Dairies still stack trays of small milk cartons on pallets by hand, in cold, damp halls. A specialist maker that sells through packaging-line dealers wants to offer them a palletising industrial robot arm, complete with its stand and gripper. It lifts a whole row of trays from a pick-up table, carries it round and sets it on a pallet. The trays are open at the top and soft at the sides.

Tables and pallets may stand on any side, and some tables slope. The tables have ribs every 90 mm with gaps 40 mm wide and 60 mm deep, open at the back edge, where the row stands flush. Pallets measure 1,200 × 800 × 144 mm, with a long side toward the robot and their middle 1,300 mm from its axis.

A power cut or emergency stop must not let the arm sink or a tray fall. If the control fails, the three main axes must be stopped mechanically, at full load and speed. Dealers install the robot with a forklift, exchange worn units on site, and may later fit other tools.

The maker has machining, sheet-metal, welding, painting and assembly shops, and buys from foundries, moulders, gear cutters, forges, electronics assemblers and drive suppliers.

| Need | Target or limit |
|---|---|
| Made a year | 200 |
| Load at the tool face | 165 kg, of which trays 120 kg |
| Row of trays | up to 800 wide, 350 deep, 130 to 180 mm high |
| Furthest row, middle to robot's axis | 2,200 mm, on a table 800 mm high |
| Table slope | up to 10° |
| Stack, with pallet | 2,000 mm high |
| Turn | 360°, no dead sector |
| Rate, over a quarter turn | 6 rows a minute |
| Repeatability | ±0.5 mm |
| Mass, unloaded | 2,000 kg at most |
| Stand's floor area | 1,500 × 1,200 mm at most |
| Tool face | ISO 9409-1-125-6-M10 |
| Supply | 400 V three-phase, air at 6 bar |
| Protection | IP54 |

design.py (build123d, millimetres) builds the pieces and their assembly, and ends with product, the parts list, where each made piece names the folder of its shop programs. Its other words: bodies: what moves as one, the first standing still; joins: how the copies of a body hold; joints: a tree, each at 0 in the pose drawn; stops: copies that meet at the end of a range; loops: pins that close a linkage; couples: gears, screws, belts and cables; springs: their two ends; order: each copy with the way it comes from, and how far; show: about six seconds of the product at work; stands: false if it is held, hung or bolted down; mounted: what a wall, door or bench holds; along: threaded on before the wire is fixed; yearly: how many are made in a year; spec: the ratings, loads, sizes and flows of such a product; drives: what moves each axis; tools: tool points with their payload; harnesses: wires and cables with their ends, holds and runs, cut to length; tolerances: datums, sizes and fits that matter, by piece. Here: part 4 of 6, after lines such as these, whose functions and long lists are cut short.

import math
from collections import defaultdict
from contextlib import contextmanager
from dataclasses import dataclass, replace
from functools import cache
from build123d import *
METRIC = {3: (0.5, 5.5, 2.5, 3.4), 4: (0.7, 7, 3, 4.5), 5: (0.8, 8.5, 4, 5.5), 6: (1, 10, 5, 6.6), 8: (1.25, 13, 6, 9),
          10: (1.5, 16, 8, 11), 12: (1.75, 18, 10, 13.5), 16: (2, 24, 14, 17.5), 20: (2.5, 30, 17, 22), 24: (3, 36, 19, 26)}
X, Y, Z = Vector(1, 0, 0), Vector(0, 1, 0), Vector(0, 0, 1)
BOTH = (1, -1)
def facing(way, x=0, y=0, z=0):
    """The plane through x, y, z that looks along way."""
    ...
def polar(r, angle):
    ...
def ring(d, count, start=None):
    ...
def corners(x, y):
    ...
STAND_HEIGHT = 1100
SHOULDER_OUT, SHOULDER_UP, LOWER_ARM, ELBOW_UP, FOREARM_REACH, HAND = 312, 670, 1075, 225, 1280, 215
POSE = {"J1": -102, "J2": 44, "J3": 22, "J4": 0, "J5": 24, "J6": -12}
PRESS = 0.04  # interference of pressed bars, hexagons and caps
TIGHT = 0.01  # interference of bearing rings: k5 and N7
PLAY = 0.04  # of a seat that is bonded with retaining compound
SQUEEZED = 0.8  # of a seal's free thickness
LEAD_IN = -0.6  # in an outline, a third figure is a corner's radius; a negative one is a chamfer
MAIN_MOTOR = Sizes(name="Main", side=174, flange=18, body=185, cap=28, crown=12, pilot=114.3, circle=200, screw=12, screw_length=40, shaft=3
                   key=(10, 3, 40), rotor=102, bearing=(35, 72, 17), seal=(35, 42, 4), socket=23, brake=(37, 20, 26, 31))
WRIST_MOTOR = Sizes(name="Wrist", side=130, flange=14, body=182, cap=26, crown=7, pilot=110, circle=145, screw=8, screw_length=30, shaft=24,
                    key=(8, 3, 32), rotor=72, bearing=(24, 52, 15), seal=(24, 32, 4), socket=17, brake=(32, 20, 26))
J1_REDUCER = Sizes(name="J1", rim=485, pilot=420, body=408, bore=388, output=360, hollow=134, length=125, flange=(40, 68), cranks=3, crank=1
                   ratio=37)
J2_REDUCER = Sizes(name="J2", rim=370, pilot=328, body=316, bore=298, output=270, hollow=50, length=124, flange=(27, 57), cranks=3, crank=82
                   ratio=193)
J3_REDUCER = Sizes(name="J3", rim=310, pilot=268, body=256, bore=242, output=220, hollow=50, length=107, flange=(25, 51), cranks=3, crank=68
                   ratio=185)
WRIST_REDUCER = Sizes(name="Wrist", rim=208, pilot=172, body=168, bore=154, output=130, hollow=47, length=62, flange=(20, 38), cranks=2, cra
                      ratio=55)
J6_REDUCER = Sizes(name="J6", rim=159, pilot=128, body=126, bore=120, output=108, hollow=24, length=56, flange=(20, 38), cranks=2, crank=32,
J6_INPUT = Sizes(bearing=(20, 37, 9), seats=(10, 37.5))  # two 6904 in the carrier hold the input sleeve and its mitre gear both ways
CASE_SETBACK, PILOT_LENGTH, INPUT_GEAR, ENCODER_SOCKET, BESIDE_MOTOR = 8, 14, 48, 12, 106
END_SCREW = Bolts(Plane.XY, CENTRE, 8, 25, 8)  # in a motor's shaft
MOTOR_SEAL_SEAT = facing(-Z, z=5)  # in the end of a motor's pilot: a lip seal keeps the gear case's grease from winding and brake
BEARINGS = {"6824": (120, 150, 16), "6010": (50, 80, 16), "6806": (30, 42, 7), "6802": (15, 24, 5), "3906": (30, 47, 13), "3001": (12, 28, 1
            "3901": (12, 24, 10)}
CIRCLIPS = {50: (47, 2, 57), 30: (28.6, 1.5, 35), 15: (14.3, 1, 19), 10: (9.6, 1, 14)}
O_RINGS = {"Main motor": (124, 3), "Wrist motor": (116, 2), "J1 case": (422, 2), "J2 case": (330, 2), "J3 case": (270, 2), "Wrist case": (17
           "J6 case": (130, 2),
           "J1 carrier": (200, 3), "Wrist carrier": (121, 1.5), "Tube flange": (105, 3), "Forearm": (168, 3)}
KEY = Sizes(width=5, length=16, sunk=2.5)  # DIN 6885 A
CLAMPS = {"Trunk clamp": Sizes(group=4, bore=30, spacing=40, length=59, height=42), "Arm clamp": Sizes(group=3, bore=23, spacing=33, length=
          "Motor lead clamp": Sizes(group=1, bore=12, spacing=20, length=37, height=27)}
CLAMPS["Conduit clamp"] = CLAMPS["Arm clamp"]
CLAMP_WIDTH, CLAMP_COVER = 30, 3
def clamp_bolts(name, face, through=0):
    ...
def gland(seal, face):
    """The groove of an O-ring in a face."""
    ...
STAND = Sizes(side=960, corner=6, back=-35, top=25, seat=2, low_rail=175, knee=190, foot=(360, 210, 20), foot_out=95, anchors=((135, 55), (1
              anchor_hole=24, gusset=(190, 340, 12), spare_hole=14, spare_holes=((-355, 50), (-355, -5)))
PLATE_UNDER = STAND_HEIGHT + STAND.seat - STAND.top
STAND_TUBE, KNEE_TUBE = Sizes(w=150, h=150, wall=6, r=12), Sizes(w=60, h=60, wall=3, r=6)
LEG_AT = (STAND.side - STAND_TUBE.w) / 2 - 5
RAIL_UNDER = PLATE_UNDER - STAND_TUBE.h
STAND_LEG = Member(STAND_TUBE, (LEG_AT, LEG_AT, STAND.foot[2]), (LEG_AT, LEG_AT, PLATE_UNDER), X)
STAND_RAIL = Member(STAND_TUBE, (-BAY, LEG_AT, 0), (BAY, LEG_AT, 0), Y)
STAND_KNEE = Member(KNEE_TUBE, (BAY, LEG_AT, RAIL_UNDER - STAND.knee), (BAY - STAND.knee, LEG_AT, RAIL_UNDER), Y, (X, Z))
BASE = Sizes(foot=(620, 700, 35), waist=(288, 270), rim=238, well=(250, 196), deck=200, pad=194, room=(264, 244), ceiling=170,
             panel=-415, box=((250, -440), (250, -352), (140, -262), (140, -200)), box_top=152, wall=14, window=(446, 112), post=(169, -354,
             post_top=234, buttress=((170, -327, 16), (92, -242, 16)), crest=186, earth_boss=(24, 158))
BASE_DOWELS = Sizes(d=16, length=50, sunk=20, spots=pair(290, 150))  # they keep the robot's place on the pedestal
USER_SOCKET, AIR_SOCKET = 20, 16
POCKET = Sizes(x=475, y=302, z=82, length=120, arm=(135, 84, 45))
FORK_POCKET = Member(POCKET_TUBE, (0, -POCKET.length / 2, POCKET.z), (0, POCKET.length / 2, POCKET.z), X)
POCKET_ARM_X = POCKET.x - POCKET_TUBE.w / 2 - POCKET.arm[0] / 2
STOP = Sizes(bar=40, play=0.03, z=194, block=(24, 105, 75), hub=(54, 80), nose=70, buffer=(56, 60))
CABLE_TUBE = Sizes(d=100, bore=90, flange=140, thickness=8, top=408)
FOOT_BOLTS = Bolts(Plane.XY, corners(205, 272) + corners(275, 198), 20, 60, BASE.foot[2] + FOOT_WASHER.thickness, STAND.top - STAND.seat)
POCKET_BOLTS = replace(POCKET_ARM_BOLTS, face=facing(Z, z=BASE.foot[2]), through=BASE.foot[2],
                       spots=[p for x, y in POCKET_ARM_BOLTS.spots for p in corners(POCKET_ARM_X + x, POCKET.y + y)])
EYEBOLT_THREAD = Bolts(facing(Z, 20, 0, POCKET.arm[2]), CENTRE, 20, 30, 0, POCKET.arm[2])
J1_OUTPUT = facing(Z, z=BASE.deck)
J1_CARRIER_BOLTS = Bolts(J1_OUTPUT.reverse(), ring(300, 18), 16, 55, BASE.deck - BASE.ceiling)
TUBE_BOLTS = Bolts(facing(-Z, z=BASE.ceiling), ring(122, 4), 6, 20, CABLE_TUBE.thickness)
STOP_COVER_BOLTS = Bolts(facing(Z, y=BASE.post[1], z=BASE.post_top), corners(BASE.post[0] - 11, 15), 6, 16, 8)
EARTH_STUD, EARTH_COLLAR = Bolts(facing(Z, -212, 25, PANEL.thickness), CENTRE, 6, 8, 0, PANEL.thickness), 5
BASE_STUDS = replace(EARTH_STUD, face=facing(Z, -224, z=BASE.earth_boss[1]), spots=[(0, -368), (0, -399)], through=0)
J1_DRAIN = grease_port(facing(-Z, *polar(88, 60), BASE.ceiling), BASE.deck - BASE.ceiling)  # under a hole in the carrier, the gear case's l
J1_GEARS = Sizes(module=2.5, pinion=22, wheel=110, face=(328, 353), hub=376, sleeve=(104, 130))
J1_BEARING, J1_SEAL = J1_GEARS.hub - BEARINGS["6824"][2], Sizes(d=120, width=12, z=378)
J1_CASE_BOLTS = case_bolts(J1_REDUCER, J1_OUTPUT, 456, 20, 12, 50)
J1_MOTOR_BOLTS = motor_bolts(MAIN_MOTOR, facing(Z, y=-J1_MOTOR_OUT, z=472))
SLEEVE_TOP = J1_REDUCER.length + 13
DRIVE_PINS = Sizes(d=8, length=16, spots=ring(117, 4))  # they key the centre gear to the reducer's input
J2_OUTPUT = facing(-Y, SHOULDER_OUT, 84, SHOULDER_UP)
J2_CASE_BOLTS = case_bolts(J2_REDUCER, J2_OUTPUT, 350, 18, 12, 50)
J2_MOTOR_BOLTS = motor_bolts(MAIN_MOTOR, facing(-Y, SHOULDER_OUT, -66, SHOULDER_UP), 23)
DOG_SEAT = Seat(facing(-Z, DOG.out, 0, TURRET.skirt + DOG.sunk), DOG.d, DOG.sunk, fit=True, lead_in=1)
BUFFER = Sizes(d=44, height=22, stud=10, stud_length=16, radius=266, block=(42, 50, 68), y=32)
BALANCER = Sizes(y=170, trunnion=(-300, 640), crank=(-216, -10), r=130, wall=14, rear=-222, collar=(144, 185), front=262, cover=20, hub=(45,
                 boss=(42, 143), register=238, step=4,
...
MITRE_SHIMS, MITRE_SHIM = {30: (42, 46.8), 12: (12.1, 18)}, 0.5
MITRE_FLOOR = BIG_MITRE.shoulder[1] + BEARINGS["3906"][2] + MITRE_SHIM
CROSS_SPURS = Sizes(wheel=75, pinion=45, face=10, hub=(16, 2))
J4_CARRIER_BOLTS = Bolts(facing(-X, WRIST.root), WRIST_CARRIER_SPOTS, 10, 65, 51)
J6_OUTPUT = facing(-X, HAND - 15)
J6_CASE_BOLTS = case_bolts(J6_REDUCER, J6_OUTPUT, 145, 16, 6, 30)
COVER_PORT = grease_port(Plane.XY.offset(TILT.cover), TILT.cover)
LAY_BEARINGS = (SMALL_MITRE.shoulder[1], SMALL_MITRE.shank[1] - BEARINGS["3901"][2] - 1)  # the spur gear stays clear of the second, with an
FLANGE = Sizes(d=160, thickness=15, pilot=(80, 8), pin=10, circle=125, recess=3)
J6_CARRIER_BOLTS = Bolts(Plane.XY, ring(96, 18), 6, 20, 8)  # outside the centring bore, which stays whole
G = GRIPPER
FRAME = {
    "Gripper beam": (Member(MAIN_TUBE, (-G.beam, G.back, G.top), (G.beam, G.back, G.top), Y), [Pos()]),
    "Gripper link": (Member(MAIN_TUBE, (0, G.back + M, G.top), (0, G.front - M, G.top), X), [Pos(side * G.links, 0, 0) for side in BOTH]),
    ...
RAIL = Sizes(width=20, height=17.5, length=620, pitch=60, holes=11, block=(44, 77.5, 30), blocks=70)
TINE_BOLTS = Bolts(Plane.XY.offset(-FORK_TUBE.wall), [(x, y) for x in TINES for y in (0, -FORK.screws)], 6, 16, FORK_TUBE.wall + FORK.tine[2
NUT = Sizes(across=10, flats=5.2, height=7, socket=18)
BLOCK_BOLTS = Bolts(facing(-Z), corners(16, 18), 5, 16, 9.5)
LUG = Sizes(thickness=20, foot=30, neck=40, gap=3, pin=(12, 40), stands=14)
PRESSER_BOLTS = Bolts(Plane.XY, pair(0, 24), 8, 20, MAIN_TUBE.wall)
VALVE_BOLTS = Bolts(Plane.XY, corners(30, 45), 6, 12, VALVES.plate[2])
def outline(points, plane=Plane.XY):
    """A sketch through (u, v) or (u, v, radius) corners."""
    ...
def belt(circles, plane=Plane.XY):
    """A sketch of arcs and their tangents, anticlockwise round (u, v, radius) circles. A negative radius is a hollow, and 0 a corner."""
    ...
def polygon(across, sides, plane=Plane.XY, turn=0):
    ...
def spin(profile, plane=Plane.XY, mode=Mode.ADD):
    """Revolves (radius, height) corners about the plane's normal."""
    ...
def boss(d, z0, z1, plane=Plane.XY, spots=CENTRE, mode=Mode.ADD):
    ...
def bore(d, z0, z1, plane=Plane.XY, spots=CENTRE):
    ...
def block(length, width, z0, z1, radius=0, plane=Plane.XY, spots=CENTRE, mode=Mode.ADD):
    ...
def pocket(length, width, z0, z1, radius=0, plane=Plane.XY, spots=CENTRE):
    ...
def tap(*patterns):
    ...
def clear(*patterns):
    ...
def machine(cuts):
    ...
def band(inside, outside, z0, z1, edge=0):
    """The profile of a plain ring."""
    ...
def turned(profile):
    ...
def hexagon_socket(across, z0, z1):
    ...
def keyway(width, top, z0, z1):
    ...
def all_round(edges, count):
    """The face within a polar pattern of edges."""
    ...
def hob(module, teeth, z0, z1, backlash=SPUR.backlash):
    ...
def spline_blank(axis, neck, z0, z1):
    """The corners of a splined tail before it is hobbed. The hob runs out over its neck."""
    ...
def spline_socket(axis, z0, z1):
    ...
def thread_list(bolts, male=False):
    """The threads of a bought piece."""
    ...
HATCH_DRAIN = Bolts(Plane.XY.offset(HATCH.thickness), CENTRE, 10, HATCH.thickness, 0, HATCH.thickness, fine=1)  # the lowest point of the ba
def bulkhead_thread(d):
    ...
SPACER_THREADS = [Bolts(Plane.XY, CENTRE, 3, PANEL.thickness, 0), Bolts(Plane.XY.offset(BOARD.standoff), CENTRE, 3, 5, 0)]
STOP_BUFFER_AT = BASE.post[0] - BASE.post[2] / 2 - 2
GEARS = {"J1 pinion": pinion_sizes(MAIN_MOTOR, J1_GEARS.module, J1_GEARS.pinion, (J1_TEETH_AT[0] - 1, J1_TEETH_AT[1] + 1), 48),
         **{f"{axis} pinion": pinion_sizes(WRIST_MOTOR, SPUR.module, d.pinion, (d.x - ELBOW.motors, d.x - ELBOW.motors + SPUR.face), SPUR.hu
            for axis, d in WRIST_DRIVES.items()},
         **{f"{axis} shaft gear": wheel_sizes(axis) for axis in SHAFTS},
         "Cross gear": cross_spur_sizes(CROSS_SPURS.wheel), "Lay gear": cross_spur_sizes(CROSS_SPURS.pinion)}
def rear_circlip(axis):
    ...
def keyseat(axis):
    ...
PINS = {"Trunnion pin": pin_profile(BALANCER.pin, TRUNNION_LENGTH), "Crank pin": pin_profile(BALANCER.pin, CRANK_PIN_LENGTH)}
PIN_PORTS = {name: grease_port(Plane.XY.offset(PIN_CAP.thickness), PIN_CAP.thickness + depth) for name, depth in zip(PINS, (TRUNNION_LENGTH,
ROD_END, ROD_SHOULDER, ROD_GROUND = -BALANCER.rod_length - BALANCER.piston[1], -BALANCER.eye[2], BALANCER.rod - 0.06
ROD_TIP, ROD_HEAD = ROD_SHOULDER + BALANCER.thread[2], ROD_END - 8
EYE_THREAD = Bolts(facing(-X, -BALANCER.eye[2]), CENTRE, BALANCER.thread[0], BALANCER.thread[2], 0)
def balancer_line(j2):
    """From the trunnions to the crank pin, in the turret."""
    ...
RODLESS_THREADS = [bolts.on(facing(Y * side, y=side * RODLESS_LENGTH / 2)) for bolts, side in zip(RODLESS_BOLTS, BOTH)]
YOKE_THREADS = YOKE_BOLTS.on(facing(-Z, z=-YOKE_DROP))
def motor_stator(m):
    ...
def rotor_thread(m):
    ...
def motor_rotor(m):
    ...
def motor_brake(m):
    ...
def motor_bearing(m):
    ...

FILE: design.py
def make_wrist_motor_stator():
    return motor_stator(WRIST_MOTOR)


def make_wrist_motor_rotor():
    return motor_rotor(WRIST_MOTOR)


def make_wrist_motor_brake():
    return motor_brake(WRIST_MOTOR)


def make_wrist_motor_bearing():
    return motor_bearing(WRIST_MOTOR)


# ================================================================ bought reducers
def levels(r):
    """Where the carrier's front plate ends, its rear plate begins, and that ends."""
    return round(0.38 * r.length), round(0.64 * r.length), r.length - 11


def pin_radius(r):
    return round(r.bore / 50, 1)


def reducer_case(r, bolts):
    (near, far), (front, rear, _) = r.flange, levels(r)
    with BuildPart() as case:
        spin([(r.output / 2 + 0.1, CASE_SETBACK), (r.pilot / 2 - 0.02, CASE_SETBACK, LEAD_IN), (r.pilot / 2 - 0.02, near), (r.rim / 2, near, LEAD_IN),
              (r.rim / 2, far, LEAD_IN),
              (r.pilot / 2 - 0.02, far), (r.pilot / 2 - 0.02, far + PILOT_LENGTH, LEAD_IN), (r.body / 2, far + PILOT_LENGTH), (r.body / 2, r.length - 2),
              (r.bore / 2, r.length - 2),
              (r.bore / 2, CASE_SETBACK + 4), (r.output / 2 + 0.1, CASE_SETBACK + 4)])  # with the lip seal at the output
        boss(2 * pin_radius(r), front, rear, spots=ring(r.bore, r.pins, 0))
        bore(bolts.clearance, near, far, spots=bolts.spots)
        machine([gland(f"{r.name} case", face) for face in (facing(Z, z=far), facing(-Z, z=near))[:2 if r is WRIST_REDUCER else 1]])
    return case.part


def carrier_posts(r, grow, plane):
    """The arcs between the crankshafts that join the carrier's plates."""
    span, middle = 360 / r.cranks - (90 if r.cranks == 2 else 76), 0.415 * r.output
    with BuildSketch(plane) as posts:
        for k in range(r.cranks):
            way = (k + 0.5) * 360 / r.cranks
            SlotArc(Edge.make_three_point_arc(*[polar(middle, way + a) for a in (-span / 2, 0, span / 2)]), 0.12 * r.output + 2 * grow)
    return posts.sketch


def crank_spots(r):
    return ring(2 * r.crank, r.cranks, 0)


def reducer_carrier(r, bolts):
    front, rear, top = levels(r)
    with BuildPart() as carrier:
        if r is WRIST_REDUCER:  # its spigot centres J5 on the wrist body, and so the mitre gears on each other
            spin([((r.hollow + PLAY) / 2, -WRIST.spigot, LEAD_IN), (WRIST.bore / 2 - 0.01, -WRIST.spigot, LEAD_IN), (WRIST.bore / 2 - 0.01, 0),
                  *band(r.hollow + PLAY, r.output - 0.04, 0, front, LEAD_IN)[1:]])
        else:
            spin(band(r.hollow - TIGHT, r.output - 0.04, 0, front, LEAD_IN))
        spin(band(r.hollow, r.output - 0.04, rear, top))
        extrude(carrier_posts(r, 0, Plane.XY.offset(front)), rear - front, dir=Z)
        bore(round(r.output / 10), front - 6, top, spots=crank_spots(r))
        if f"{r.name} carrier" in O_RINGS:
            machine([gland(f"{r.name} carrier", facing(-Z))])
        if r is J1_REDUCER:
            bore(J1_DRAIN.size, 0, front, spots=[tuple(J1_DRAIN.face.origin)[:2]])
        if r is J6_REDUCER:
            (_, outside, width), (near, far) = J6_INPUT.bearing, J6_INPUT.seats
            for d, relief in ((outside, 0), (outside - 5, 0.5)):
                bore(d, 0, near + width + relief)
                bore(d, far - relief, top)
        if r is WRIST_REDUCER:
            shoulder = MITRE_FLOOR + WRIST.side
            spin(band(r.hollow - 5, r.hollow + 1, shoulder, shoulder + 2))
            clear(bolts.on(Plane.XY))
        else:
            tap(bolts.on(facing(-Z)))
    return carrier.part


def throw(r):
    return round(r.bore / 200, 1)


def cycloid_disc(r):
    """One lobe fewer than the case has pins. It lies off centre by the cranks' throw; the other disc is opposite."""
    (front, rear, _), lobes, e = levels(r), r.pins - 1, throw(r)
    mean, step = r.bore / 2 - pin_radius(r) - 2 * e - 0.2, 90 / lobes
    with BuildLine() as lobe:
        for k in range(2):
            ThreePointArc(polar(mean, (2 * k - 1) * step), polar(mean + e * (-1) ** k, 2 * k * step), polar(mean, (2 * k + 1) * step))
    with BuildPart() as disc:
        with BuildSketch():
            add(all_round(lobe.edges(), lobes))
            Circle(r.hollow / 2 + 2 * e, mode=Mode.SUBTRACT)
            with Locations(*crank_spots(r)):
                Circle(round(r.output / 10) / 2 + 3 * e, mode=Mode.SUBTRACT)
            add(carrier_posts(r, 1.5 * e, Plane.XY), mode=Mode.SUBTRACT)
        extrude(amount=(rear - front) / 2 - 0.5)
    return disc.part


def crankshaft(r, input_gear):
    (front, rear, top), d, e = levels(r), round(r.output / 10), throw(r)
    with BuildPart() as crank:
        boss(d, front - 6, r.length - 1)
        for side, z in zip(BOTH, (front, (front + rear) / 2)):
            boss(d + 6 * e, z, z + (rear - front) / 2, spots=[(side * e, 0)])
        boss(2 * r.crank - input_gear - 1, top + 2, r.length - 1)
    return crank.part


def main_bearing(r):
    return turned(band(r.output + 0.04, r.bore, 0, main_bearing_width(r), -1))


def main_bearing_width(r):
    return levels(r)[2] - levels(r)[1]


def make_j1_input_sleeve():
    top = SLEEVE_TOP
    with BuildPart() as sleeve:
        spin(band(J1_GEARS.sleeve[0], J1_GEARS.sleeve[1], 20, top, LEAD_IN))
        spin(band(J1_GEARS.sleeve[0], J1_REDUCER.hollow - 0.1, 22, 40))
        boss(DRIVE_PINS.d, top, top + DRIVE_PINS.length / 2, spots=DRIVE_PINS.spots)
    return sleeve.part


def input_gear():
    """Keyed on a main motor's shaft; z from the motor's flange."""
    m = MAIN_MOTOR
    with BuildPart() as gear:
        spin([(m.shaft / 2, 10), (INPUT_GEAR / 2, 10), (INPUT_GEAR / 2, m.reach + END_SCREW.grip, -1), (END_SCREW.clearance / 2, m.reach + END_SCREW.grip),
              (END_SCREW.clearance / 2, m.reach), (m.shaft / 2, m.reach)])
        keyway(m.key[0], m.shaft / 2 + m.key[1] + 0.3, 10, m.key[2] + 2)
    return gear.part


def make_j2_input_gear():
    return input_gear()


def make_j3_input_gear():
    return input_gear()


SLEEVE_START, SLEEVE = 19, WRIST_REDUCER.hollow - 0.1
SLEEVE_COLLAR = band(SLEEVE - 2, SLEEVE + 1.6, levels(WRIST_REDUCER)[0] + 0.05, levels(WRIST_REDUCER)[1] - 0.05)  # for the sleeve's own bearings


def make_j4_input_sleeve():
    inside, start = SHAFTS["J5"].d / 2 + 0.75, J4_OUTPUT.origin.Z - SHAFTS["J4"].front
    end = start + SHAFTS["J4"].socket - 2
    with BuildPart() as sleeve:
        spin([(inside, SLEEVE_START - 1, LEAD_IN), (SLEEVE / 2, SLEEVE_START - 1, LEAD_IN), (SLEEVE / 2, start - 2),
              *spline_blank("J4", start - 2, start, end), (inside, end)])
        spin(SLEEVE_COLLAR)
        hob(*SPLINES["J4"], start, end, SPLINE_PLAY)
    return sleeve.part


def make_j5_input_sleeve():
    with BuildPart() as sleeve:
        spin(band(20, SLEEVE, SLEEVE_START, WRIST_REDUCER.length))
        spin(SLEEVE_COLLAR)
        spline_socket("J5", SLEEVE_START, BIG_MITRE.spline[2] + WRIST.side + 1)
        bore(BEARINGS["3901"][1] - TIGHT, LAY_BEARINGS[1] + WRIST.side, WRIST_REDUCER.length)
    return sleeve.part


def make_j6_input_sleeve():
    apex = J6_OUTPUT.origin.X - TILT.lay
    with BuildPart() as sleeve:
        spin(band(0, J6_REDUCER.hollow - 0.4, J6_INPUT.seats[0] - 3, apex - SHORT_MITRE.shoulder[1]))  # with its spacer and its lock nut
        for z in J6_INPUT.seats:
            spin(band(*J6_INPUT.bearing[:2], z - 0.02, z + J6_INPUT.bearing[2] + 0.02), mode=Mode.SUBTRACT)
        hexagon_socket(SHORT_MITRE.hexagon[0], apex - SHORT_MITRE.hexagon[1] - 4, apex)
        bore(SHORT_MITRE.shank[0], apex - SHORT_MITRE.shank[1] - 1, apex)
    return sleeve.part


def make_j6_input_bearing():
    d, outside, width = J6_INPUT.bearing
    return turned(band(d + 0.04, outside, 0, width, -0.3))


# ================================================================ standard parts
def cap_screw(size, length):
    _, head, key, _ = METRIC[size]
    with BuildPart() as screw:
        spin([(0, -length), (size / 2, -length, -0.4), (size / 2, 0), (head / 2, 0), (head / 2, size, -0.08 * size), (0, size)])
        hexagon_socket(key, 0.45 * size, size)
    return screw.part


def make_grease_plug():
    with BuildPart() as plug:
        spin(band(0, COVER_PORT.size, -COVER_PORT.length, 0, -0.4))
        hexagon_socket(5, -4, 0)
    return plug.part


def bearing_part(name, part):
    """A ring of a ball bearing, or its balls with cage and shields"""
    d, outside, width = BEARINGS[name]
    wall, groove_ = 0.15 * (outside - d), 0.05 * (outside - d)

    def race(r, side, play=0):
        return [(r, play), (r, 0.25 * width + play), (r + side * groove_, 0.35 * width + play), (r + side * groove_, 0.65 * width - play),
                (r, 0.75 * width - play), (r, width - play)]

    return turned({"inner ring": [(d / 2, 0), *race(d / 2 + wall, -1), (d / 2, width)],
                   "ball cage": race(d / 2 + wall + 0.02, -1, 0.02) + race(outside / 2 - wall - 0.02, 1, 0.02)[::-1],
                   "outer ring": [(outside / 2, 0, LEAD_IN), *race(outside / 2 - wall, 1), (outside / 2, width, LEAD_IN)]}[part])


def circlip(seat):
    d, width, outside = CIRCLIPS[seat]
    with BuildPart() as clip:
        spin(band(d, outside, 0, width))
        pocket(outside / 2, seat / 6, 0, width, spots=[(-outside / 2, 0)])
    return clip.part


def snap_ring(axis):
    d, width, inside = SNAP_RINGS[axis]
    with BuildPart() as clip:
        spin(band(inside, d, 0, width))
        pocket(d / 2, d / 6, 0, width, spots=[(-d / 2, 0)])
    return clip.part


def make_shaft_key():
    with BuildPart() as key:
        block(KEY.length, KEY.width, 0, KEY.width, KEY.width / 2 - 0.1)
    return key.part


def washer(sizes):
    return turned(band(sizes.bore, sizes.d, 0, sizes.thickness))


def mitre_shim(shank):
    return turned(band(*MITRE_SHIMS[shank], 0, MITRE_SHIM))


def dowel(d, length):
    return turned(band(0, d, 0, length, -1))


def make_lock_nut():
    with BuildPart() as nut:
        extrude(polygon(NUT.across, 6), NUT.flats)
        boss(NUT.across - 0.5, 0, NUT.height)
        bore(TINE_BOLTS.size, 0, NUT.height)
    return nut.part


def o_ring(d, cord):
    with BuildPart() as seal:
        Torus((d + cord) / 2, cord / 2)
    return seal.part


def make_cable_tube_seal():
    r, outer, width = CABLE_TUBE.d / 2, J1_SEAL.d / 2, J1_SEAL.width
    return turned([(r - 0.1, 3), (r + 3, 1), (r + 4, width - 3), (outer - 2, width - 3), (outer - 2, 0), (outer, 0), (outer, width, LEAD_IN), (r + 1.5, width)])


def shaft_seal(d, outside, width):
    """Its lip looks along -z, toward the grease."""
    r, outer = d / 2, outside / 2
    return turned([(r - 0.1, 1), (r + 0.6, 0.5), (r + 1.2, width - 1), (outer - 0.8, width - 1), (outer - 0.8, 0), (outer, 0), (outer, width, -0.3),
                   (r + 0.6, width)])


def make_wave_washer():
    w = WAVE_WASHER
    rise, r = w.gap + w.pressed - w.thickness, w.d / 2
    crests = [(-r - 1, rise), (-r + 3, rise), (-0.67 * r, 0), (0, rise), (0.67 * r, 0), (r - 3, rise), (r + 1, rise)]
    with BuildPart() as spring:
        extrude(outline(crests + [(x, z + w.thickness) for x, z in crests[::-1]], Plane.XZ), r + 1, both=True)
        spin(band(w.bore, w.d, -1, w.gap + 1), mode=Mode.INTERSECT)
    return spring.part


def sealing_cap(d):
    return turned([(0, 0), (d / 2, 0), (d / 2, -7, LEAD_IN), (d / 2 - 2, -7), (d / 2 - 2, -2), (0, -2)])


def make_wrist_sealing_cap():
    return sealing_cap(WRIST.bore + PRESS)


def make_lay_sealing_cap():
    return sealing_cap(TILT.plug + PRESS)


def make_arm_sealing_cap():
    return sealing_cap(J2_REDUCER.hollow + PRESS)


def make_hand_sealing_cap():
    return sealing_cap(J6_INPUT.bearing[1] + PRESS)


def make_rubber_buffer():
    b = BUFFER
    return turned([(0, -b.stud_length), (b.stud / 2, -b.stud_length, LEAD_IN), (b.stud / 2, 0), (b.d / 2, 0), (b.d / 2, b.height, 4), (0, b.height)])


def cable_clamp(name):
    c, bolts = CLAMPS[name], clamp_bolts(name, Plane.XY)
    with BuildPart() as clamp:
        block(CLAMP_WIDTH, c.length, 0, c.height, 4)
        block(CLAMP_WIDTH, c.length - 2, c.height, bolts.grip, 4)
        bore(c.bore, -CLAMP_WIDTH, CLAMP_WIDTH, facing(X, z=c.height / 2))
        clear(bolts)
    return clamp.part


def make_trunk_clamp():
    return cable_clamp("Trunk clamp")


def make_arm_clamp():
    return cable_clamp("Arm clamp")


def make_motor_lead_clamp():
    return cable_clamp("Motor lead clamp")


def make_conduit_clamp():
    return cable_clamp("Conduit clamp")


def make_elbow_cable_grip():
    d, bolts = CLAMPS["Arm clamp"].bore, GRIP_BOLTS.on(Plane.XY)
    with BuildPart() as grip:
        extrude(belt([(0, 0, d / 2 + 5), (bolts.spots[1][0], 0, 12)]), bolts.grip)
        bore(d, 0, bolts.grip)
        clear(bolts)
    return grip.part


# ================================================================ parts list
BLUE, BASE_GREY, STAND_GREY, BLACK = "#1b2f9c paint", "#45494b paint", "#98a0a3 paint", "#141414 paint"
IRON, CAST_ALUMINIUM = "ductile iron", "aluminium A356"
MILD, C45, ALLOY, GEAR_STEEL = "mild steel S235", "steel C45", "alloy steel 42CrMo4", "case-hardening steel 16MnCr5"
ALUMINIUM, BRONZE, NBR, SHAFT_STEEL = "aluminium 6061-T6", "phosphor bronze", "rubber NBR", "hardened shaft steel"
pieces = {}


def made(material, finish, *names):
    for name in names:
        pieces[name] = {"folder": name.lower().replace(" ", "_"), "material": material, "finish": finish}


def bought(name, unit, finish, grams, material="steel", **more):
    pieces[name] = {"bought": unit, "finish": finish, "material": material, "grams": grams, **more}


made(MILD, STAND_GREY, "Stand leg", "Stand rail", "Stand knee", "Stand top", "Stand foot", "Stand gusset", "Stand hatch")
made(IRON, BASE_GREY, "Base")
made(MILD, BASE_GREY, "Connector panel", "Stop cover")
made(MILD, BLACK, "Fork pocket", "Pocket arm")
made(ALLOY, "blackened steel", "Stop bar", "Stop dog", "Stop slider")
made(MILD, "blackened steel", "Crush sleeve", *CANS, "Bearing retainer")
made(C45, "blackened steel", "Cable tube", *PINS, "Guide cap", "Balancer piston", "Tool flange")
made(ALUMINIUM, "aluminium", "Centring boss")
made(SHAFT_STEEL, "steel", "Guide bar")
made(IRON, BLUE, "Turret", "Lower arm", "Balancer barrel", "Wrist body", "Tilting housing")
made(CAST_ALUMINIUM, BLUE, "Elbow housing", "Forearm")
made(MILD, BLUE, "Shoulder cover", "Elbow cover", "Wrist cover")
made(C45, BLUE, "Balancer cover", "Rod eye")
made(C45, "chrome", "Balancer rod")
made("spring steel", "blackened steel", *SPRINGS)
made(BRONZE, "bronze", "Pivot bush")
made(GEAR_STEEL, "steel", "Centre gear", *GEARS, "J5 mitre gear", "J6 neck shaft", "J6 mitre shaft", "J6 mitre gear")
made(ALLOY, "steel", "J4 drive tube", "J5 drive tube", "J6 drive shaft")
made(MILD, "#17357f paint", *[f"Outrigger {part}" for part in ("saddle", "post", "boom", "brace", "stay", "pad")], "Conduit bracket")
made(ALUMINIUM, "aluminium", *FRAME, "Gripper plate", "Carriage plate", "Backing plate", "Fork bar", "Fork lug", "Presser plate", "Presser rib", "Valve plate",
     "Conduit post")
made("FR4", "green plastic", "Battery board")
made(ALUMINIUM, "aluminium", "Tine")
made(NBR, "black rubber", "Panel gasket", "Wrist gasket")

pieces["Rod eye"]["threads"] = thread_list(EYE_THREAD)
pieces["Balancer rod"]["threads"] = thread_list(replace(EYE_THREAD, face=Plane.XY.offset(ROD_TIP), length=EYE_THREAD.length - 6), True)

# The main brakes have two discs: 700 N of spring on four faces of 60 mm mean radius give 50 N m at a friction of 0.3.
# That is 9650 N m at J2, where weight and load ask 8950 even if the balancer has failed
MOTORS = {"Main": (MAIN_MOTOR, "AC servo motor 4.5 kW 400 V 4000 rpm, 28 N m at 18 A stall, with 50 N m brake (two discs) and absolute encoder",
                   (6800, 10500, 7000, 4300, 290, 260)),
          "Wrist": (WRIST_MOTOR, "AC servo motor 2.5 kW 400 V 4200 rpm, 12 N m at 9 A stall, with 12 N m brake and absolute encoder",
                    (3200, 4300, 3400, 1800, 130, 130))}
for size, (motor, unit, grams) in MOTORS.items():
    for part, finish, material, mass in zip(("housing", "stator", "rotor", "brake", "bearing", "cap"),
                                            (BLACK, "copper", "steel", "zinc steel", "steel", "#c8253a plastic"),
                                            ("aluminium", "steel", "steel", "steel", "steel", "PBT-GF30"), grams):
        bought(f"{size} motor {part}", unit, finish, mass, material)
    pieces[f"{size} motor rotor"]["threads"] = thread_list(rotor_thread(motor))
    bought(f"{size} motor shaft seal", unit, "black rubber", 3, NBR)
    bought(f"{size} motor encoder", unit, "black plastic", 150, "PBT-GF30")
    bought(f"{size} power socket", unit, "zinc steel", 70, "zinc")
    bought(f"{size} encoder socket", unit, "black plastic", 20, "PBT-GF30")
for name, (d, cord) in O_RINGS.items():
    pieces[f"{name} seal"] = {"bought": f"ORING {d}x{cord}"}

# Each reducer: its sizes, its name, the screws of its case and of its carrier, the diameter of its input gear, the kilograms of its parts
REDUCERS = {"J1": (J1_REDUCER, "hollow cycloidal reducer, RV type, 3920 N m", J1_CASE_BOLTS, J1_CARRIER_BOLTS, J1_GEARS.sleeve[1], (25, 52, 6.6, 3.6, 1.1)),
            "J2": (J2_REDUCER, "cycloidal reducer, RV type, 4410 N m", J2_CASE_BOLTS, J2_CARRIER_BOLTS, INPUT_GEAR, (15, 32, 4.8, 2.7, 1.1)),
            "J3": (J3_REDUCER, "cycloidal reducer, RV type, 3720 N m", J3_CASE_BOLTS, J3_CARRIER_BOLTS, INPUT_GEAR, (10, 19.5, 2.8, 1.5, 0.6)),
            "Wrist": (WRIST_REDUCER, "hollow cycloidal reducer, RV type, 1000 N m", J4_CASE_BOLTS, J4_CARRIER_BOLTS, SLEEVE, (3.4, 3.1, 0.6, 0.4, 0.13)),
            "J6": (J6_REDUCER, "cycloidal reducer, RV type, 490 N m", J6_CASE_BOLTS, J6_CARRIER_BOLTS, J6_REDUCER.hollow, (1.7, 2, 0.36, 0.15, 0.1))}
for size, (reducer, unit, _, carrier_bolts, _, kilograms) in REDUCERS.items():
    for part, mass in zip(("reducer case", "reducer carrier", "cycloid disc", "main bearing", "crankshaft"), kilograms):
        bought(f"{size} {part}", unit, "blackened steel" if part == "reducer case" else "steel", round(1000 * mass))
    if reducer is not WRIST_REDUCER:
        pieces[f"{size} reducer carrier"]["threads"] = thread_list(carrier_bolts.on(facing(-Z)))
for name, size, grams in (("J1 input sleeve", "J1", 4400), ("J2 input gear", "J2", 580), ("J3 input gear", "J3", 580), ("J4 input sleeve", "Wrist", 350),
                          ("J5 input sleeve", "Wrist", 440), ("J6 input sleeve", "J6", 110), ("J6 input bearing", "J6", 37)):
    bought(name, REDUCERS[size][1], "steel", grams)

for name, (d, outside, width) in BEARINGS.items():
    kind = "double-row angular contact ball bearing" if name.startswith("3") else "deep groove ball bearing"
    for part, share in (("inner ring", 0.35), ("ball cage", 0.2), ("outer ring", 0.45)):
        bought(f"Bearing {name} {part}", f"{kind} {name}{'-2RS' if name.startswith('6') else ''}, {d} x {outside} x {width}", "steel",
               round(share * 0.0044 * (outside ** 2 - d ** 2) * width, 1))
for seat, (d, width, outside) in CIRCLIPS.items():
    bought(f"Circlip {seat}", f"circlip DIN 471 {seat} x {width}", "blackened steel", round(0.006 * (outside ** 2 - d ** 2) * width, 1), "spring steel",
           flexible=True)
for axis, (d, width, inside) in SNAP_RINGS.items():
    bought(f"{axis} tube snap ring", f"flat wire snap ring for bores, SB {BEARINGS[SHAFTS[axis].carries][1]} x {width}", "blackened steel",
           round(0.006 * (d ** 2 - inside ** 2) * width, 1), "spring steel", flexible=True)
for name, sizes in CLAMPS.items():
    bought(name, f"two-part cable clamp DIN 3015-1, group {sizes.group}, {sizes.bore} mm, with cover plate", "black plastic", sizes.length + 10, "PP")
bought("Elbow cable grip", f"split flange cable clamp, {CLAMPS['Arm clamp'].bore} mm", "black plastic", 60, "PA6")
for shank, (d, outside) in MITRE_SHIMS.items():
    bought(f"Mitre shim {shank}", f"shim ring {d:.0f} x {outside:.0f} x {MITRE_SHIM}, in steps of 0.05", "steel", round(0.003 * (outside ** 2 - d ** 2), 1))
for axis, (d, outside, width) in SHAFT_SEALS.items():
    bought(f"{axis} tube seal", f"radial shaft seal {d} x {outside} x {width}, NBR", "black rubber", round(0.007 * (outside ** 2 - d ** 2), 1), "rubber NBR")
bought("Steady bush", "oil-filled sintered bronze bush ISO 2795, 18 x 22 x 18", "bronze", 15, "bronze")
bought("Wave washer", "wave spring washer for ball bearings, 71 x 79 x 0.6, 5 high, 250 N at 3", "blackened steel", 5, "spring steel", flexible=True)
for name, bush, grams in (("Rod bush", ROD_BUSH, 330), ("Guide bush", GUIDE_BUSH, 70)):
    bought(name, f"self-lubricating bronze bush with graphite plugs, {bush.bore:.0f} x {bush.d} x {bush.length}", "bronze", grams, "bronze")
bought("Rod wiper", f"rod wiper {BALANCER.rod} x {ROD_BUSH.d} x {ROD_WIPER}, NBR in a steel case", "black rubber", 18, "rubber NBR")
bought("Eyebolt", "eyebolt DIN 580 M20, 1200 kg", "blackened steel", 450, threads=thread_list(EYEBOLT_THREAD.on(Plane.XY), True))
bought("Shaft key", "parallel key DIN 6885 A 5 x 5 x 16", "steel", 3)
bought("Floor anchor", "bonded anchor bolt M20 with nut and washer", "zinc steel", 210, hosted=True)
bought("Panel socket", "heavy-duty connector, size 16, 40 contacts of 16 A: bulkhead socket and latched hood", "aluminium", 190, "aluminium")
bought("Controller plug", pieces["Panel socket"]["bought"], "#c9c4bd paint", 260, "aluminium")
bought("Power socket", "heavy-duty connector, size 16, 500 V, 12 contacts of 40 A and 24 of 10 A: bulkhead socket and latched hood", "aluminium", 240,
       "aluminium")
bought("Power plug", pieces["Power socket"]["bought"], "#c9c4bd paint", 310, "aluminium")
bought("Air inlet", "bulkhead push-in fitting, 8 mm, M16 x 1", "nickel", 45, "brass", threads=bulkhead_thread(AIR_SOCKET))
bought("User socket", "M12 bulkhead feed-through, 12 poles, M20 x 1", "nickel", 50, "brass", threads=bulkhead_thread(USER_SOCKET))
bought("Battery box", "panel battery box with four LR20 cells, 6 V", "black plastic", 130, "ABS")
bought("Battery lid", pieces["Battery box"]["bought"], "black plastic", 45, "ABS")
bought("Backup cell", pieces["Battery box"]["bought"], "zinc steel", 140)
bought("Board spacer", "hexagon spacer M3 x 8, male-female", "brass", 1.5, "brass",
       threads=thread_list(SPACER_THREADS[0], True) + thread_list(SPACER_THREADS[1]))
bought("Stop buffer", "cellular polyurethane tube buffer 17 x 40 x 46, for 80% of squeeze", "black rubber", 24, "foam")
bought("J1 buffer", "cellular polyurethane tube buffer 40 x 56 x 60, for 80% of squeeze", "black rubber", 38, "foam")
bought("Slider bush", "wrapped plain bush ISO 3547, 40 x 44 x 30, steel-backed with PTFE lining", "bronze", 58)
bought("Tube bush", "cable protection bush for a 90 mm tube end, 70 mm inside", "black rubber", 130, "rubber NBR")
bought("Tube grommet", "split diaphragm grommet for a 90 mm bore and a 30 mm cable, IP54", "black rubber", 70, "rubber NBR")
bought("Drain plug", "breather drain M10 x 1 with sintered filter, IP55", "nickel", 9, "brass", threads=thread_list(HATCH_DRAIN.on(Plane.XY), True))
bought("Rubber buffer", "polyurethane buffer 44 x 22 with M10 stud", "black rubber", 70, "rubber", threads=thread_list(BUFFER_STUDS[0].on(Plane.XY), True))
bought("Cable tube seal", "radial shaft seal 100 x 120 x 12, NBR", "black rubber", 50, "rubber NBR")
for name, d, grams in (("Wrist", WRIST.bore, 35), ("Lay", TILT.plug, 16), ("Arm", J2_REDUCER.hollow, 18), ("Hand", J6_INPUT.bearing[1], 11)):
    bought(f"{name} sealing cap", f"bore sealing cap {d} x 7, NBR on steel", "black rubber", grams)
bought("Guide rail", "profile rail size 20 with two blocks", "steel", 1370)
bought("Guide block", pieces["Guide rail"]["bought"], "steel", 300, threads=thread_list(BLOCK_BOLTS.on(facing(-Z, z=-RAIL.block[2]))))
bought("Fork cylinder", "short rodless air cylinder, bore 40, stroke 400, 6 bar, with floating coupling and end switches", "aluminium", 3200, "aluminium",
       threads=[t for b in RODLESS_THREADS for t in thread_list(b)])
bought("Fork piston", pieces["Fork cylinder"]["bought"], "aluminium", 650, "aluminium")
bought("Presser cylinder", "guided air cylinder, bore 32, stroke 90, 6 bar, with end switches", "aluminium", 1450, "aluminium",
       threads=thread_list(PRESSER_BOLTS))
bought("Presser piston", pieces["Presser cylinder"]["bought"], "chrome", 850, threads=thread_list(YOKE_THREADS))
bought("Valve island", "valve island, two 5/3 closed-centre double solenoid valves 24 V 1 W, with exhaust throttles", "aluminium", 680, "aluminium",
       threads=thread_list(VALVE_BOLTS.on(facing(-Z))))
bought("Hose inlet", "air and signal coupling block", "black plastic", 90, "PA6-GF30")
bought("Tool outlet", "flanged air and signal feed-through", "aluminium", 80, "aluminium")
bought("Grease plug", "taper screw plug DIN 906 M10 x 1, with thread sealant", "zinc steel", 4, threads=thread_list(COVER_PORT.on(Plane.XY), True))
bought("Earth stud", "earth stud M6 with collar, toothed washer and nut", "brass", 9, "brass", threads=thread_list(EARTH_STUD.on(Plane.XY), True))
pieces["Shim washer"] = {"bought": "ISO7089 M8"}
pieces["Foot washer"] = {"bought": f"ISO7089 M{FOOT_BOLTS.size}", "finish": "blackened steel"}
pieces["Lock nut"] = {"bought": f"ISO7040 M{TINE_BOLTS.size}"}
DOWELS = {"Tool dowel": (FLANGE.pin, 2 * G.plate[2]), "Base dowel": (BASE_DOWELS.d, BASE_DOWELS.length), "Lug pin": LUG.pin}
for name, (d, length) in DOWELS.items():
    pieces[name] = {"bought": f"ISO2338 {d}x{length}"}

ON_STAND = Pos(0, STAND.back, 0)
ON_BASE = Pos(0, 0, STAND_HEIGHT)
ON_TURRET = ON_BASE * Rot(0, 0, 90 + POSE["J1"])
ON_ARM = ON_TURRET * Pos(SHOULDER_OUT, 0, SHOULDER_UP) * Rot(0, POSE["J2"], 0)
ON_ELBOW = ON_ARM * Pos(0, 0, LOWER_ARM) * Rot(0, POSE["J3"], 0)
ON_FOREARM = ON_ELBOW * ROLL.location
ON_WRIST = ON_ELBOW * Pos(FOREARM_REACH, 0, ELBOW_UP) * Rot(POSE["J4"], 0, 0)
ON_TILT = ON_WRIST * Rot(0, POSE["J5"], 0)
ON_GRIPPER = ON_TILT * Plane((HAND, 0, 0), Z, -X).location * Rot(0, 0, -POSE["J6"])
ON_FLANGE = ON_GRIPPER * facing(-Z, z=FLANGE.thickness).location
ON_BARREL = ON_TURRET * Plane((BALANCER.trunnion[0], BALANCER.y, BALANCER.trunnion[1]), Y.cross(balancer_line(POSE["J2"])), balancer_line(POSE["J2"])).location
ON_ROD = ON_BARREL * Pos(0, 0, balancer_line(POSE["J2"]).length)

COUPLED = {name: f"{name} with {axis}" for name, axis in (("J5 rotor", "J4"), ("J6 rotor", "J4"), ("J6 lay shaft", "J5"), ("J6 input", "J5"))}
places, bodies, joins, steps, screw_sizes, sockets = defaultdict(list), defaultdict(list), [], [[]], {}, {}


def up(z, turn=0):
    return Pos(0, 0, z) * Rot(0, 0, turn)


def point(frame, *at):
    return [round(v, 4) for v in (frame * Pos(*at)).position]


def way(frame, along=Z):
    return [round(v, 6) for v in (frame * Pos(along)).position - frame.position]


def copy_of(piece, body, place):
    places[piece].append(place)
    bodies[body].append(f"{piece}-{len(places[piece])}")
    return bodies[body][-1]


def step(names, come=None, travel=0):
    first = not any("put" in before for before in steps[-1])
    steps[-1].append({"put": list(names)} if first else {"put": list(names), "from": come, "travel": travel})


def by_path(*moves):
    """The last step takes these moves, from its place outward."""
    steps[-1][-1] = {"put": steps[-1][-1]["put"], "path": list(moves)}


def put(piece, body, place, come=Z, travel=80, on=None, by="press"):
    """Puts one copy, which comes from the way given in its own coordinates, and joins it to those named."""
    name = copy_of(piece, body, place)
    step([name], way(place, come), travel)
    joins.extend([name, other, by] for other in ([on] if isinstance(on, str) else on or ()))
    return name


def screw(body, frame, *patterns, singly=False, locked=True):
    """The thread lock also seals those holes that run through into a gear case."""
    for bolts in patterns:
        piece = f"Screw M{bolts.size}x{bolts.length}" + (" with thread lock" if locked else "")
        pieces[piece], screw_sizes[piece] = {"bought": f"ISO4762 M{bolts.size}x{bolts.length}", "finish": "blackened steel"}, (bolts.size, bolts.length)
        face = frame * bolts.face.location
        names = [copy_of(piece, body, face * Pos(x, y, bolts.grip)) for x, y in bolts.spots]
        for batch in ([name] for name in names) if singly else [names]:
            step(batch, way(face), bolts.length + 2)


@contextmanager
def aside(name, come=None, travel=0):
    """What is built on the bench, and then put as one."""
    steps.append([])
    yield
    steps[-2].append({"group": name, "steps": steps.pop()})
    step([f"@{name}"], come, travel)


def bearing(name, place, come, shaft, housing, travel=40, cage=None, outer="press"):
    """shaft and housing: the body and the copy that each ring is fixed to. outer: how the outer ring is, or None if it floats."""
    rings = [copy_of(f"Bearing {name} {side} ring", body, place) for side, (body, _) in zip(("inner", "outer"), (shaft, housing))]
    joins.extend([ring_, seat, by] for ring_, (_, seat), by in zip(rings, (shaft, housing), ("press", outer)) if by)
    step([*rings, copy_of(f"Bearing {name} ball cage", cage or housing[0], place)], way(place, come), travel)


def fit_seal(name, body, face):
    put(f"{name} seal", body, face * up(-SQUEEZED * O_RINGS[name][1] / 2), travel=90)


def fit_gasket(name, body, face, thickness):
    """Returns the place of the cover."""
    put(name, body, face * up((SQUEEZED - 1) * thickness / 2), travel=30)
    return face * up(SQUEEZED * thickness)


def fit_reducer(size, place, turn, case, carrier, sleeve=None, seated=Z):
    """A reducer with its seals. turn: of the carrier against the case; sleeve: the input's piece, body and turn; seated."""
    r, output = REDUCERS[size][0], place * up(0, turn)
    front, rear, _ = levels(r)
    parts = [copy_of(f"{size} reducer case", case, place), copy_of(f"{size} reducer carrier", carrier, output),
             *[copy_of(f"{size} main bearing", body, place * up(z))
               for z, body in ((front - main_bearing_width(r), case), (rear, COUPLED.get(f"{size} input", case)))],
             *[copy_of(f"{size} cycloid disc", carrier, output * Pos(side * throw(r), 0, z)) for side, z in zip(BOTH, (front, (front + rear) / 2))],
             *[copy_of(f"{size} crankshaft", carrier, output * Pos(spot)) for spot in crank_spots(r)],
             *[copy_of("J6 input bearing", carrier, output * up(z)) for z in J6_INPUT.seats if r is J6_REDUCER]]
    step(parts + ([copy_of(sleeve[0], sleeve[1], place * up(0, sleeve[2]))] if sleeve else []))
    fit_seal(f"{size} case", case, place * facing(seated, z=r.flange[seated == Z]).location)
    if f"{size} carrier" in O_RINGS:
        fit_seal(f"{size} carrier", carrier, place * facing(-Z).location)
    elif r is not J6_REDUCER:
        put("Arm sealing cap", carrier, place * facing(-Z).location, travel=20, on=parts[1])


def fit_motor(axis, size, body, frame, bolts, gear, turn, power, encoder):
    """A motor with its gear. power: the side of its socket and the way that this is turned; encoder: the same on the cap."""
    m, place = MOTORS[size][0], frame * bolts.face.reverse().location
    back = place * Pos(0, 0, -m.body) * Rot(180, 0, 0)
    power_at = place * Rot(0, 0, power[0]) * Plane((m.side / 2, 0, 22 - m.body), Z, X).location * Rot(0, 0, power[1])
    encoder_at = back * Rot(0, 0, -encoder[0]) * Pos(0.25 * m.side + 12, 0, m.cap) * Rot(0, 0, encoder[1])
    with aside(f"{axis} motor", way(place, -Z), 170):
        housing, rotor = copy_of(f"{size} motor housing", body, place), copy_of(f"{size} motor rotor", f"{axis} rotor", place * up(0, turn))
        sockets[axis] = [(copy_of(f"{size} power socket", body, power_at), power_at, m.socket),
                         (copy_of(f"{size} encoder socket", body, encoder_at), encoder_at, ENCODER_SOCKET)]
        step([housing, rotor, copy_of(f"{size} motor stator", body, place), copy_of(f"{size} motor brake", body, place),
              *[copy_of(f"{size} motor bearing", share, place * up(z))
                for z, share in zip((-2 - m.bearing[2], 2 - m.body), (COUPLED.get(f"{axis} rotor", body), body))],
              copy_of(f"{size} motor shaft seal", body, place * MOTOR_SEAL_SEAT.location),
              copy_of(f"{size} motor encoder", body, back), copy_of(f"{size} motor cap", body, back), *[s[0] for s in sockets[axis]]])
        fit_seal(f"{size} motor", body, place)
        put(gear, f"{axis} rotor", place * up(0, turn))
        screw(f"{axis} rotor", place, rotor_thread(m))
    screw(body, frame, bolts)
    return place


def fit_clamp(name, body, frame, bolts):
    """Returns the harness's hold."""
    place = frame * bolts.face.location
    clamp = put(name, body, place, travel=30)
    screw(body, frame, bolts)
    return {"by": clamp, "at": point(place, 0, 0, CLAMPS[name].height / 2), "along": way(place, X)}


def fit_plugs(body, frame, ports):
    for port in ports:
        put("Grease plug", body, frame * port.face.location, travel=12)


def meshed(turn, teeth, toward, other):
    """How a gear of `other` teeth is turned, that lies in the direction `toward` from this one."""
    return toward + 180 + 180 / other - (turn - toward) * teeth / other


# ---------------------------------------------------------------- pedestal, MIG welded
with aside("pedestal"):
    quarters = [ON_STAND * Rot(0, 0, 90 * k) for k in range(4)]
    stand_top = put("Stand top", "base", ON_STAND * up(PLATE_UNDER))
    legs = [put("Stand leg", "base", q * STAND_LEG.plane.location, -Z, on=stand_top, by="weld") for q in quarters]
    for k, q in enumerate(quarters):
        ends = [legs[k], legs[(k + 1) % 4]]
        rail = put("Stand rail", "base", q * up(RAIL_UNDER + STAND_TUBE.h / 2) * STAND_RAIL.plane.location, X, 200, [*ends, stand_top], "weld")
        put("Stand rail", "base", q * up(STAND.low_rail) * STAND_RAIL.plane.location, X, 200, ends, "weld")
        for leg, turn in zip(ends, (0, 180)):
            put("Stand knee", "base", q * Pos(0, LEG_AT, 0) * Rot(0, 0, turn) * Pos(0, -LEG_AT, 0) * STAND_KNEE.plane.location, X, 200, [leg, rail], "weld")
    feet = [ON_STAND * Pos(x, y, 0) * Rot(0, 0, 0 if x > 0 else 180) for x, y in corners(LEG_AT, LEG_AT)]
    for leg, at in zip(legs, feet):
        foot = put("Stand foot", "base", at * Pos(STAND.foot_out, 0, 0), -Z, on=leg, by="weld")
        put("Stand gusset", "base", at * Pos(STAND_TUBE.w / 2, STAND.gusset[2] / 2, STAND.foot[2]) * Plane.XZ.location, Y, on=[leg, foot], by="weld")
anchors = [copy_of("Floor anchor", "base", at * Pos(STAND.foot_out + x, y, 0)) for at in feet for x, y in STAND.anchors]
step(anchors, [0, 0, 1], 40)

# ---------------------------------------------------------------- J1: the reducer goes into the upturned turret, and the base onto its carrier
J1_GEAR_TURN = -90
with aside("base and turret", [0, 0, 1], 100):
    put("Turret", "turret", ON_TURRET)
    put("Stop dog", "turret", ON_TURRET * DOG_SEAT.floor.location, on="Turret-1")
    put("Cable tube seal", "turret", ON_TURRET * up(J1_SEAL.z), -Z, 160, "Turret-1")
    with aside("J1 reducer", [0, 0, -1], 160):
        fit_reducer("J1", ON_TURRET * J1_OUTPUT.location, -90 - POSE["J1"], "turret", "base", ("J1 input sleeve", "J1 input", J1_GEAR_TURN))
        put("Centre gear", "J1 input", ON_TURRET * up(J1_GEARS.face[0], J1_GEAR_TURN), on="J1 input sleeve-1")
        bearing("6824", ON_TURRET * up(J1_BEARING), Z, ("J1 input", "Centre gear-1"), ("turret", "Turret-1"))
    screw("turret", ON_TURRET, J1_CASE_BOLTS)
    put("Base", "base", ON_BASE, -Z)
    screw("base", ON_BASE, J1_CARRIER_BOLTS)
    fit_seal("Tube flange", "base", ON_BASE * TUBE_BOLTS.face.location)
    put("Cable tube", "base", ON_BASE * up(BASE.ceiling), -Z, 420)
    screw("base", ON_BASE, TUBE_BOLTS)
    put("Tube bush", "base", ON_BASE * up(BASE.ceiling - CABLE_TUBE.thickness), -Z, 50, "Cable tube-1")
    fit_plugs("base", ON_BASE, [J1_DRAIN])
for spot in BASE_DOWELS.spots:
    put("Base dowel", "base", ON_BASE * Pos(*spot, -BASE_DOWELS.sunk), travel=60, on=stand_top)
for x, y in FOOT_BOLTS.spots:  # they come in from the side, under the turret
    put("Foot washer", "base", ON_BASE * Pos(x, y, BASE.foot[2]))
    by_path([0, 0, 10], [math.copysign(400, x), 0, 0])
    screw("base", ON_BASE, replace(FOOT_BOLTS, spots=[(x, y)]))
    by_path([0, 0, FOOT_BOLTS.length + 8], [math.copysign(400, x), 0, 0])
for x, y in corners(1, POCKET.y):
    at = ON_BASE * Pos(0, y, 0) * Rot(0, 0, 0 if x > 0 else 180)
    with aside(f"fork pocket {len(places['Fork pocket']) + 1}", way(at, X), 150):
        arm = put("Pocket arm", "base", at * Pos(POCKET_ARM_X, 0, BASE.foot[2]))
        put("Fork pocket", "base", at * Pos(POCKET.x, 0, 0) * FORK_POCKET.plane.location, X, on=arm, by="weld")
screw("base", ON_BASE, POCKET_BOLTS)
for at in places["Pocket arm"]:
    put("Eyebolt", "base", at * EYEBOLT_THREAD.face.location, travel=35)
ON_STOP = ON_BASE * facing(X, 0, BASE.post[1], STOP.z).location
with aside("J1 slider", [0, -1, 0], 140):
    put("Stop slider", "J1 stop", ON_STOP)
    for side in BOTH:
        put("Slider bush", "J1 stop", ON_STOP * facing(Z * -side, z=side * STOP.hub[1] / 2).location, -Z, 40, "Stop slider-1")
stop_buffers, holds = [], {}
for side in BOTH:
    at = ON_STOP * facing(Z * -side, z=side * STOP_BUFFER_AT).location
    with aside(f"J1 buffer {len(stop_buffers) + 1}", [0, -1, 0], 120):
        stop_buffers.append(put("J1 buffer", "base", at))
        put("Crush sleeve", "base", at, travel=70, on=stop_buffers[-1])
put("Stop bar", "base", ON_STOP, travel=400, on=["Base-1", *stop_buffers])
put("Stop cover", "base", ON_BASE * STOP_COVER_BOLTS.face.location, travel=20)
screw("base", ON_BASE, STOP_COVER_BOLTS)
ON_STUDS = [ON_BASE * BASE_STUDS.face.location * Pos(spot) for spot in BASE_STUDS.spots]
base_studs = [put("Earth stud", "base", at, travel=10) for at in ON_STUDS]
fit_plugs("turret", ON_TURRET, TURRET_PORTS)
for name, kind, bolts in zip(("j1", "j2", "turret", "arch"), ("Motor lead clamp", "Motor lead clamp", "Arm clamp", "Trunk clamp"), TURRET_CLAMPS):
    holds[name] = fit_clamp(kind, "turret", ON_TURRET, bolts)
for seat in BUFFER_SEATS:
    put("Rubber buffer", "turret", ON_TURRET * seat.location, travel=20)
motors = {"J1": fit_motor("J1", "Main", "turret", ON_TURRET, J1_MOTOR_BOLTS, "J1 pinion", -meshed(J1_GEAR_TURN, J1_GEARS.wheel, -90, J1_GEARS.pinion), (180, 0),
                          (180, 0))}

# ---------------------------------------------------------------- J2 and the balancer
with aside("J2 reducer", way(ON_TURRET, Y), 160):
    fit_reducer("J2", ON_TURRET * J2_OUTPUT.location, -POSE["J2"], "turret", "lower arm")
screw("turret", ON_TURRET, J2_CASE_BOLTS)
put("Lower arm", "lower arm", ON_ARM, Y, 200)
screw("lower arm", ON_ARM, J2_CARRIER_BOLTS)
motors["J2"] = fit_motor("J2", "Main", "turret", ON_TURRET, J2_MOTOR_BOLTS, "J2 input gear", 0, (90, -90), (90, -90))
with aside("balancer", way(ON_BARREL, -X), 400):
    put("Balancer barrel", "balancer", ON_BARREL)
    for side in BOTH:
        put("Pivot bush", "balancer", ON_BARREL * facing(Y * side, y=side * BALANCER.boss[1]).location, on="Balancer barrel-1")
    with aside("guide", way(ON_BARREL, -Z), GUIDE_LENGTH + 20):
        put("Guide cap", "balancer", ON_BARREL * GUIDE_BOLTS.face.location)
        put("Guide bar", "balancer", ON_BARREL * GUIDE_BOLTS.face.location, -Z, 20, "Guide cap-1", "glue")  # retaining compound
    screw("balancer", ON_BARREL, GUIDE_BOLTS)
    with aside("rod and piston", way(ON_BARREL), 450):
        put("Balancer rod", "balancer rod", ON_ROD)
        put("Balancer piston", "balancer rod", ON_ROD * up(ROD_END), travel=560, on="Balancer rod-1")
        put("Guide bush", "balancer rod", ON_ROD * up(ROD_HEAD), -Z, 40, "Balancer rod-1")
    for name, spring in SPRINGS.items():
        put(name, "balancer", ON_ROD * up(spring.seat - BALANCER.rod_length), travel=520)
    with aside("balancer cover", way(ON_BARREL), 240):
        put("Balancer cover", "balancer", ON_BARREL * up(BALANCER.front))
        put("Rod bush", "balancer", ON_BARREL * up(BALANCER.hub[1] - ROD_WIPER - ROD_BUSH.length), on="Balancer cover-1")
        put("Rod wiper", "balancer", ON_BARREL * up(BALANCER.hub[1] - ROD_WIPER), on="Balancer cover-1")
    screw("balancer", ON_BARREL, BARREL_BOLTS)
    with aside("rod eye", way(ON_ROD), 40):
        ON_EYE = ON_ROD * Plane((0, 0, 0), Z, Y).location
        put("Rod eye", "balancer rod", ON_EYE)
        for side in BOTH:
            put("Pivot bush", "balancer rod", ON_EYE * facing(Z * side, z=side * BALANCER.eye[1] / 2).location * up(0, 90), on="Rod eye-1")
joins.append(["Rod eye-1", "Balancer rod-1", "glue"])  # thread lock
for face in TRUNNIONS:
    put("Trunnion pin", "turret", ON_TURRET * face.location)
    screw("turret", ON_TURRET, PIN_BOLTS.on(face))
    fit_plugs("turret", ON_TURRET * face.location, [PIN_PORTS["Trunnion pin"]])
put("Crank pin", "lower arm", ON_ARM * CRANK_BOLTS.face.location, travel=200)
screw("lower arm", ON_ARM, CRANK_BOLTS)
fit_plugs("lower arm", ON_ARM * CRANK_BOLTS.face.location, [PIN_PORTS["Crank pin"]])


# ---------------------------------------------------------------- J3
def fit_j3_stop(name, body, frame, bolt):
    can = put(name, body, frame * bolt.face.location, travel=20)
    screw(body, frame, bolt)
    put("Stop buffer", body, frame * bolt.face.location * up(J3_STOP.floor), travel=50, on=can)


fit_j3_stop("Lug stop", "lower arm", ON_ARM, BACK_STOP_BOLT)

with aside("elbow", way(ON_ELBOW, -Y), 200):
    put("Elbow housing", "forearm", ON_ELBOW)
    with aside("J3 reducer", way(ON_ELBOW, Y), 140):
        fit_reducer("J3", ON_ELBOW * J3_OUTPUT.location, POSE["J3"], "forearm", "lower arm")
    screw("forearm", ON_ELBOW, J3_CASE_BOLTS)
    fit_plugs("forearm", ON_ELBOW, ELBOW_PORTS)
    fit_j3_stop("Elbow stop", "forearm", ON_ELBOW, J3_STOP_BOLT)
    ON_GRIP = ON_ELBOW * GRIP_BOLTS.face.location
    put("Elbow cable grip", "forearm", ON_GRIP)
    screw("forearm", ON_ELBOW, GRIP_BOLTS)
screw("lower arm", ON_ARM, J3_CARRIER_BOLTS)
for name, bolts in zip(("Shoulder cover", "Elbow cover"), ARM_COVER_BOLTS):
    put(name, "lower arm", ON_ARM * bolts.face.location, travel=20)
    screw("lower arm", ON_ARM, bolts)
for name, bolts in zip(("low", "high"), ARM_CLAMPS):
    holds[name] = fit_clamp("Arm clamp", "lower arm", ON_ARM, bolts)
motors["J3"] = fit_motor("J3", "Main", "forearm", ON_ELBOW, J3_MOTOR_BOLTS, "J3 input gear", 0, (90, 0), (0, 90))

# ---------------------------------------------------------------- the wrist's trains, turned so that their teeth mesh
ON_NECK = ON_WRIST * Plane((0, 0, 0), -Y, -X).location
ON_CROSS = ON_WRIST * Plane((0, 0, 0), -X, -Y).location
ON_LAY = ON_TILT * facing(-Y, TILT.lay).location
ON_LAST = ON_TILT * Plane((TILT.lay, 0, 0), -Y, X).location
LAY_TURN = 180 / SMALL_MITRE.teeth
CROSS_TURN = meshed(LAY_TURN, CROSS_SPURS.pinion, 180, CROSS_SPURS.wheel) - POSE["J5"] - 180
NECK_TURNS = {"J4": 0, "J5": 180 / BIG_MITRE.teeth, "J6": LAY_TURN - CROSS_TURN}
ON_SHAFT = {axis: ON_FOREARM * Rot(0, 0, 180 - turn) for axis, turn in NECK_TURNS.items()}
SHAFT_COPIES = {"J4": "J4 drive tube-1", "J5": "J5 drive tube-1", "J6": "J6 drive shaft-1"}


def fit_shaft_gear(axis):
    body, at = f"{axis} shaft", ON_SHAFT[axis]
    put("Shaft key", body, at * keyseat(axis).floor.location, travel=10, on=SHAFT_COPIES[axis])
    put(f"{axis} shaft gear", body, at * up(WRIST_DRIVES[axis].x), -Z)
    put(f"Circlip {SHAFTS[axis].seat}", body, at * up(rear_circlip(axis)), -Z, 20)


fit_seal("Forearm", "forearm", ON_FOREARM * up(ELBOW.front))
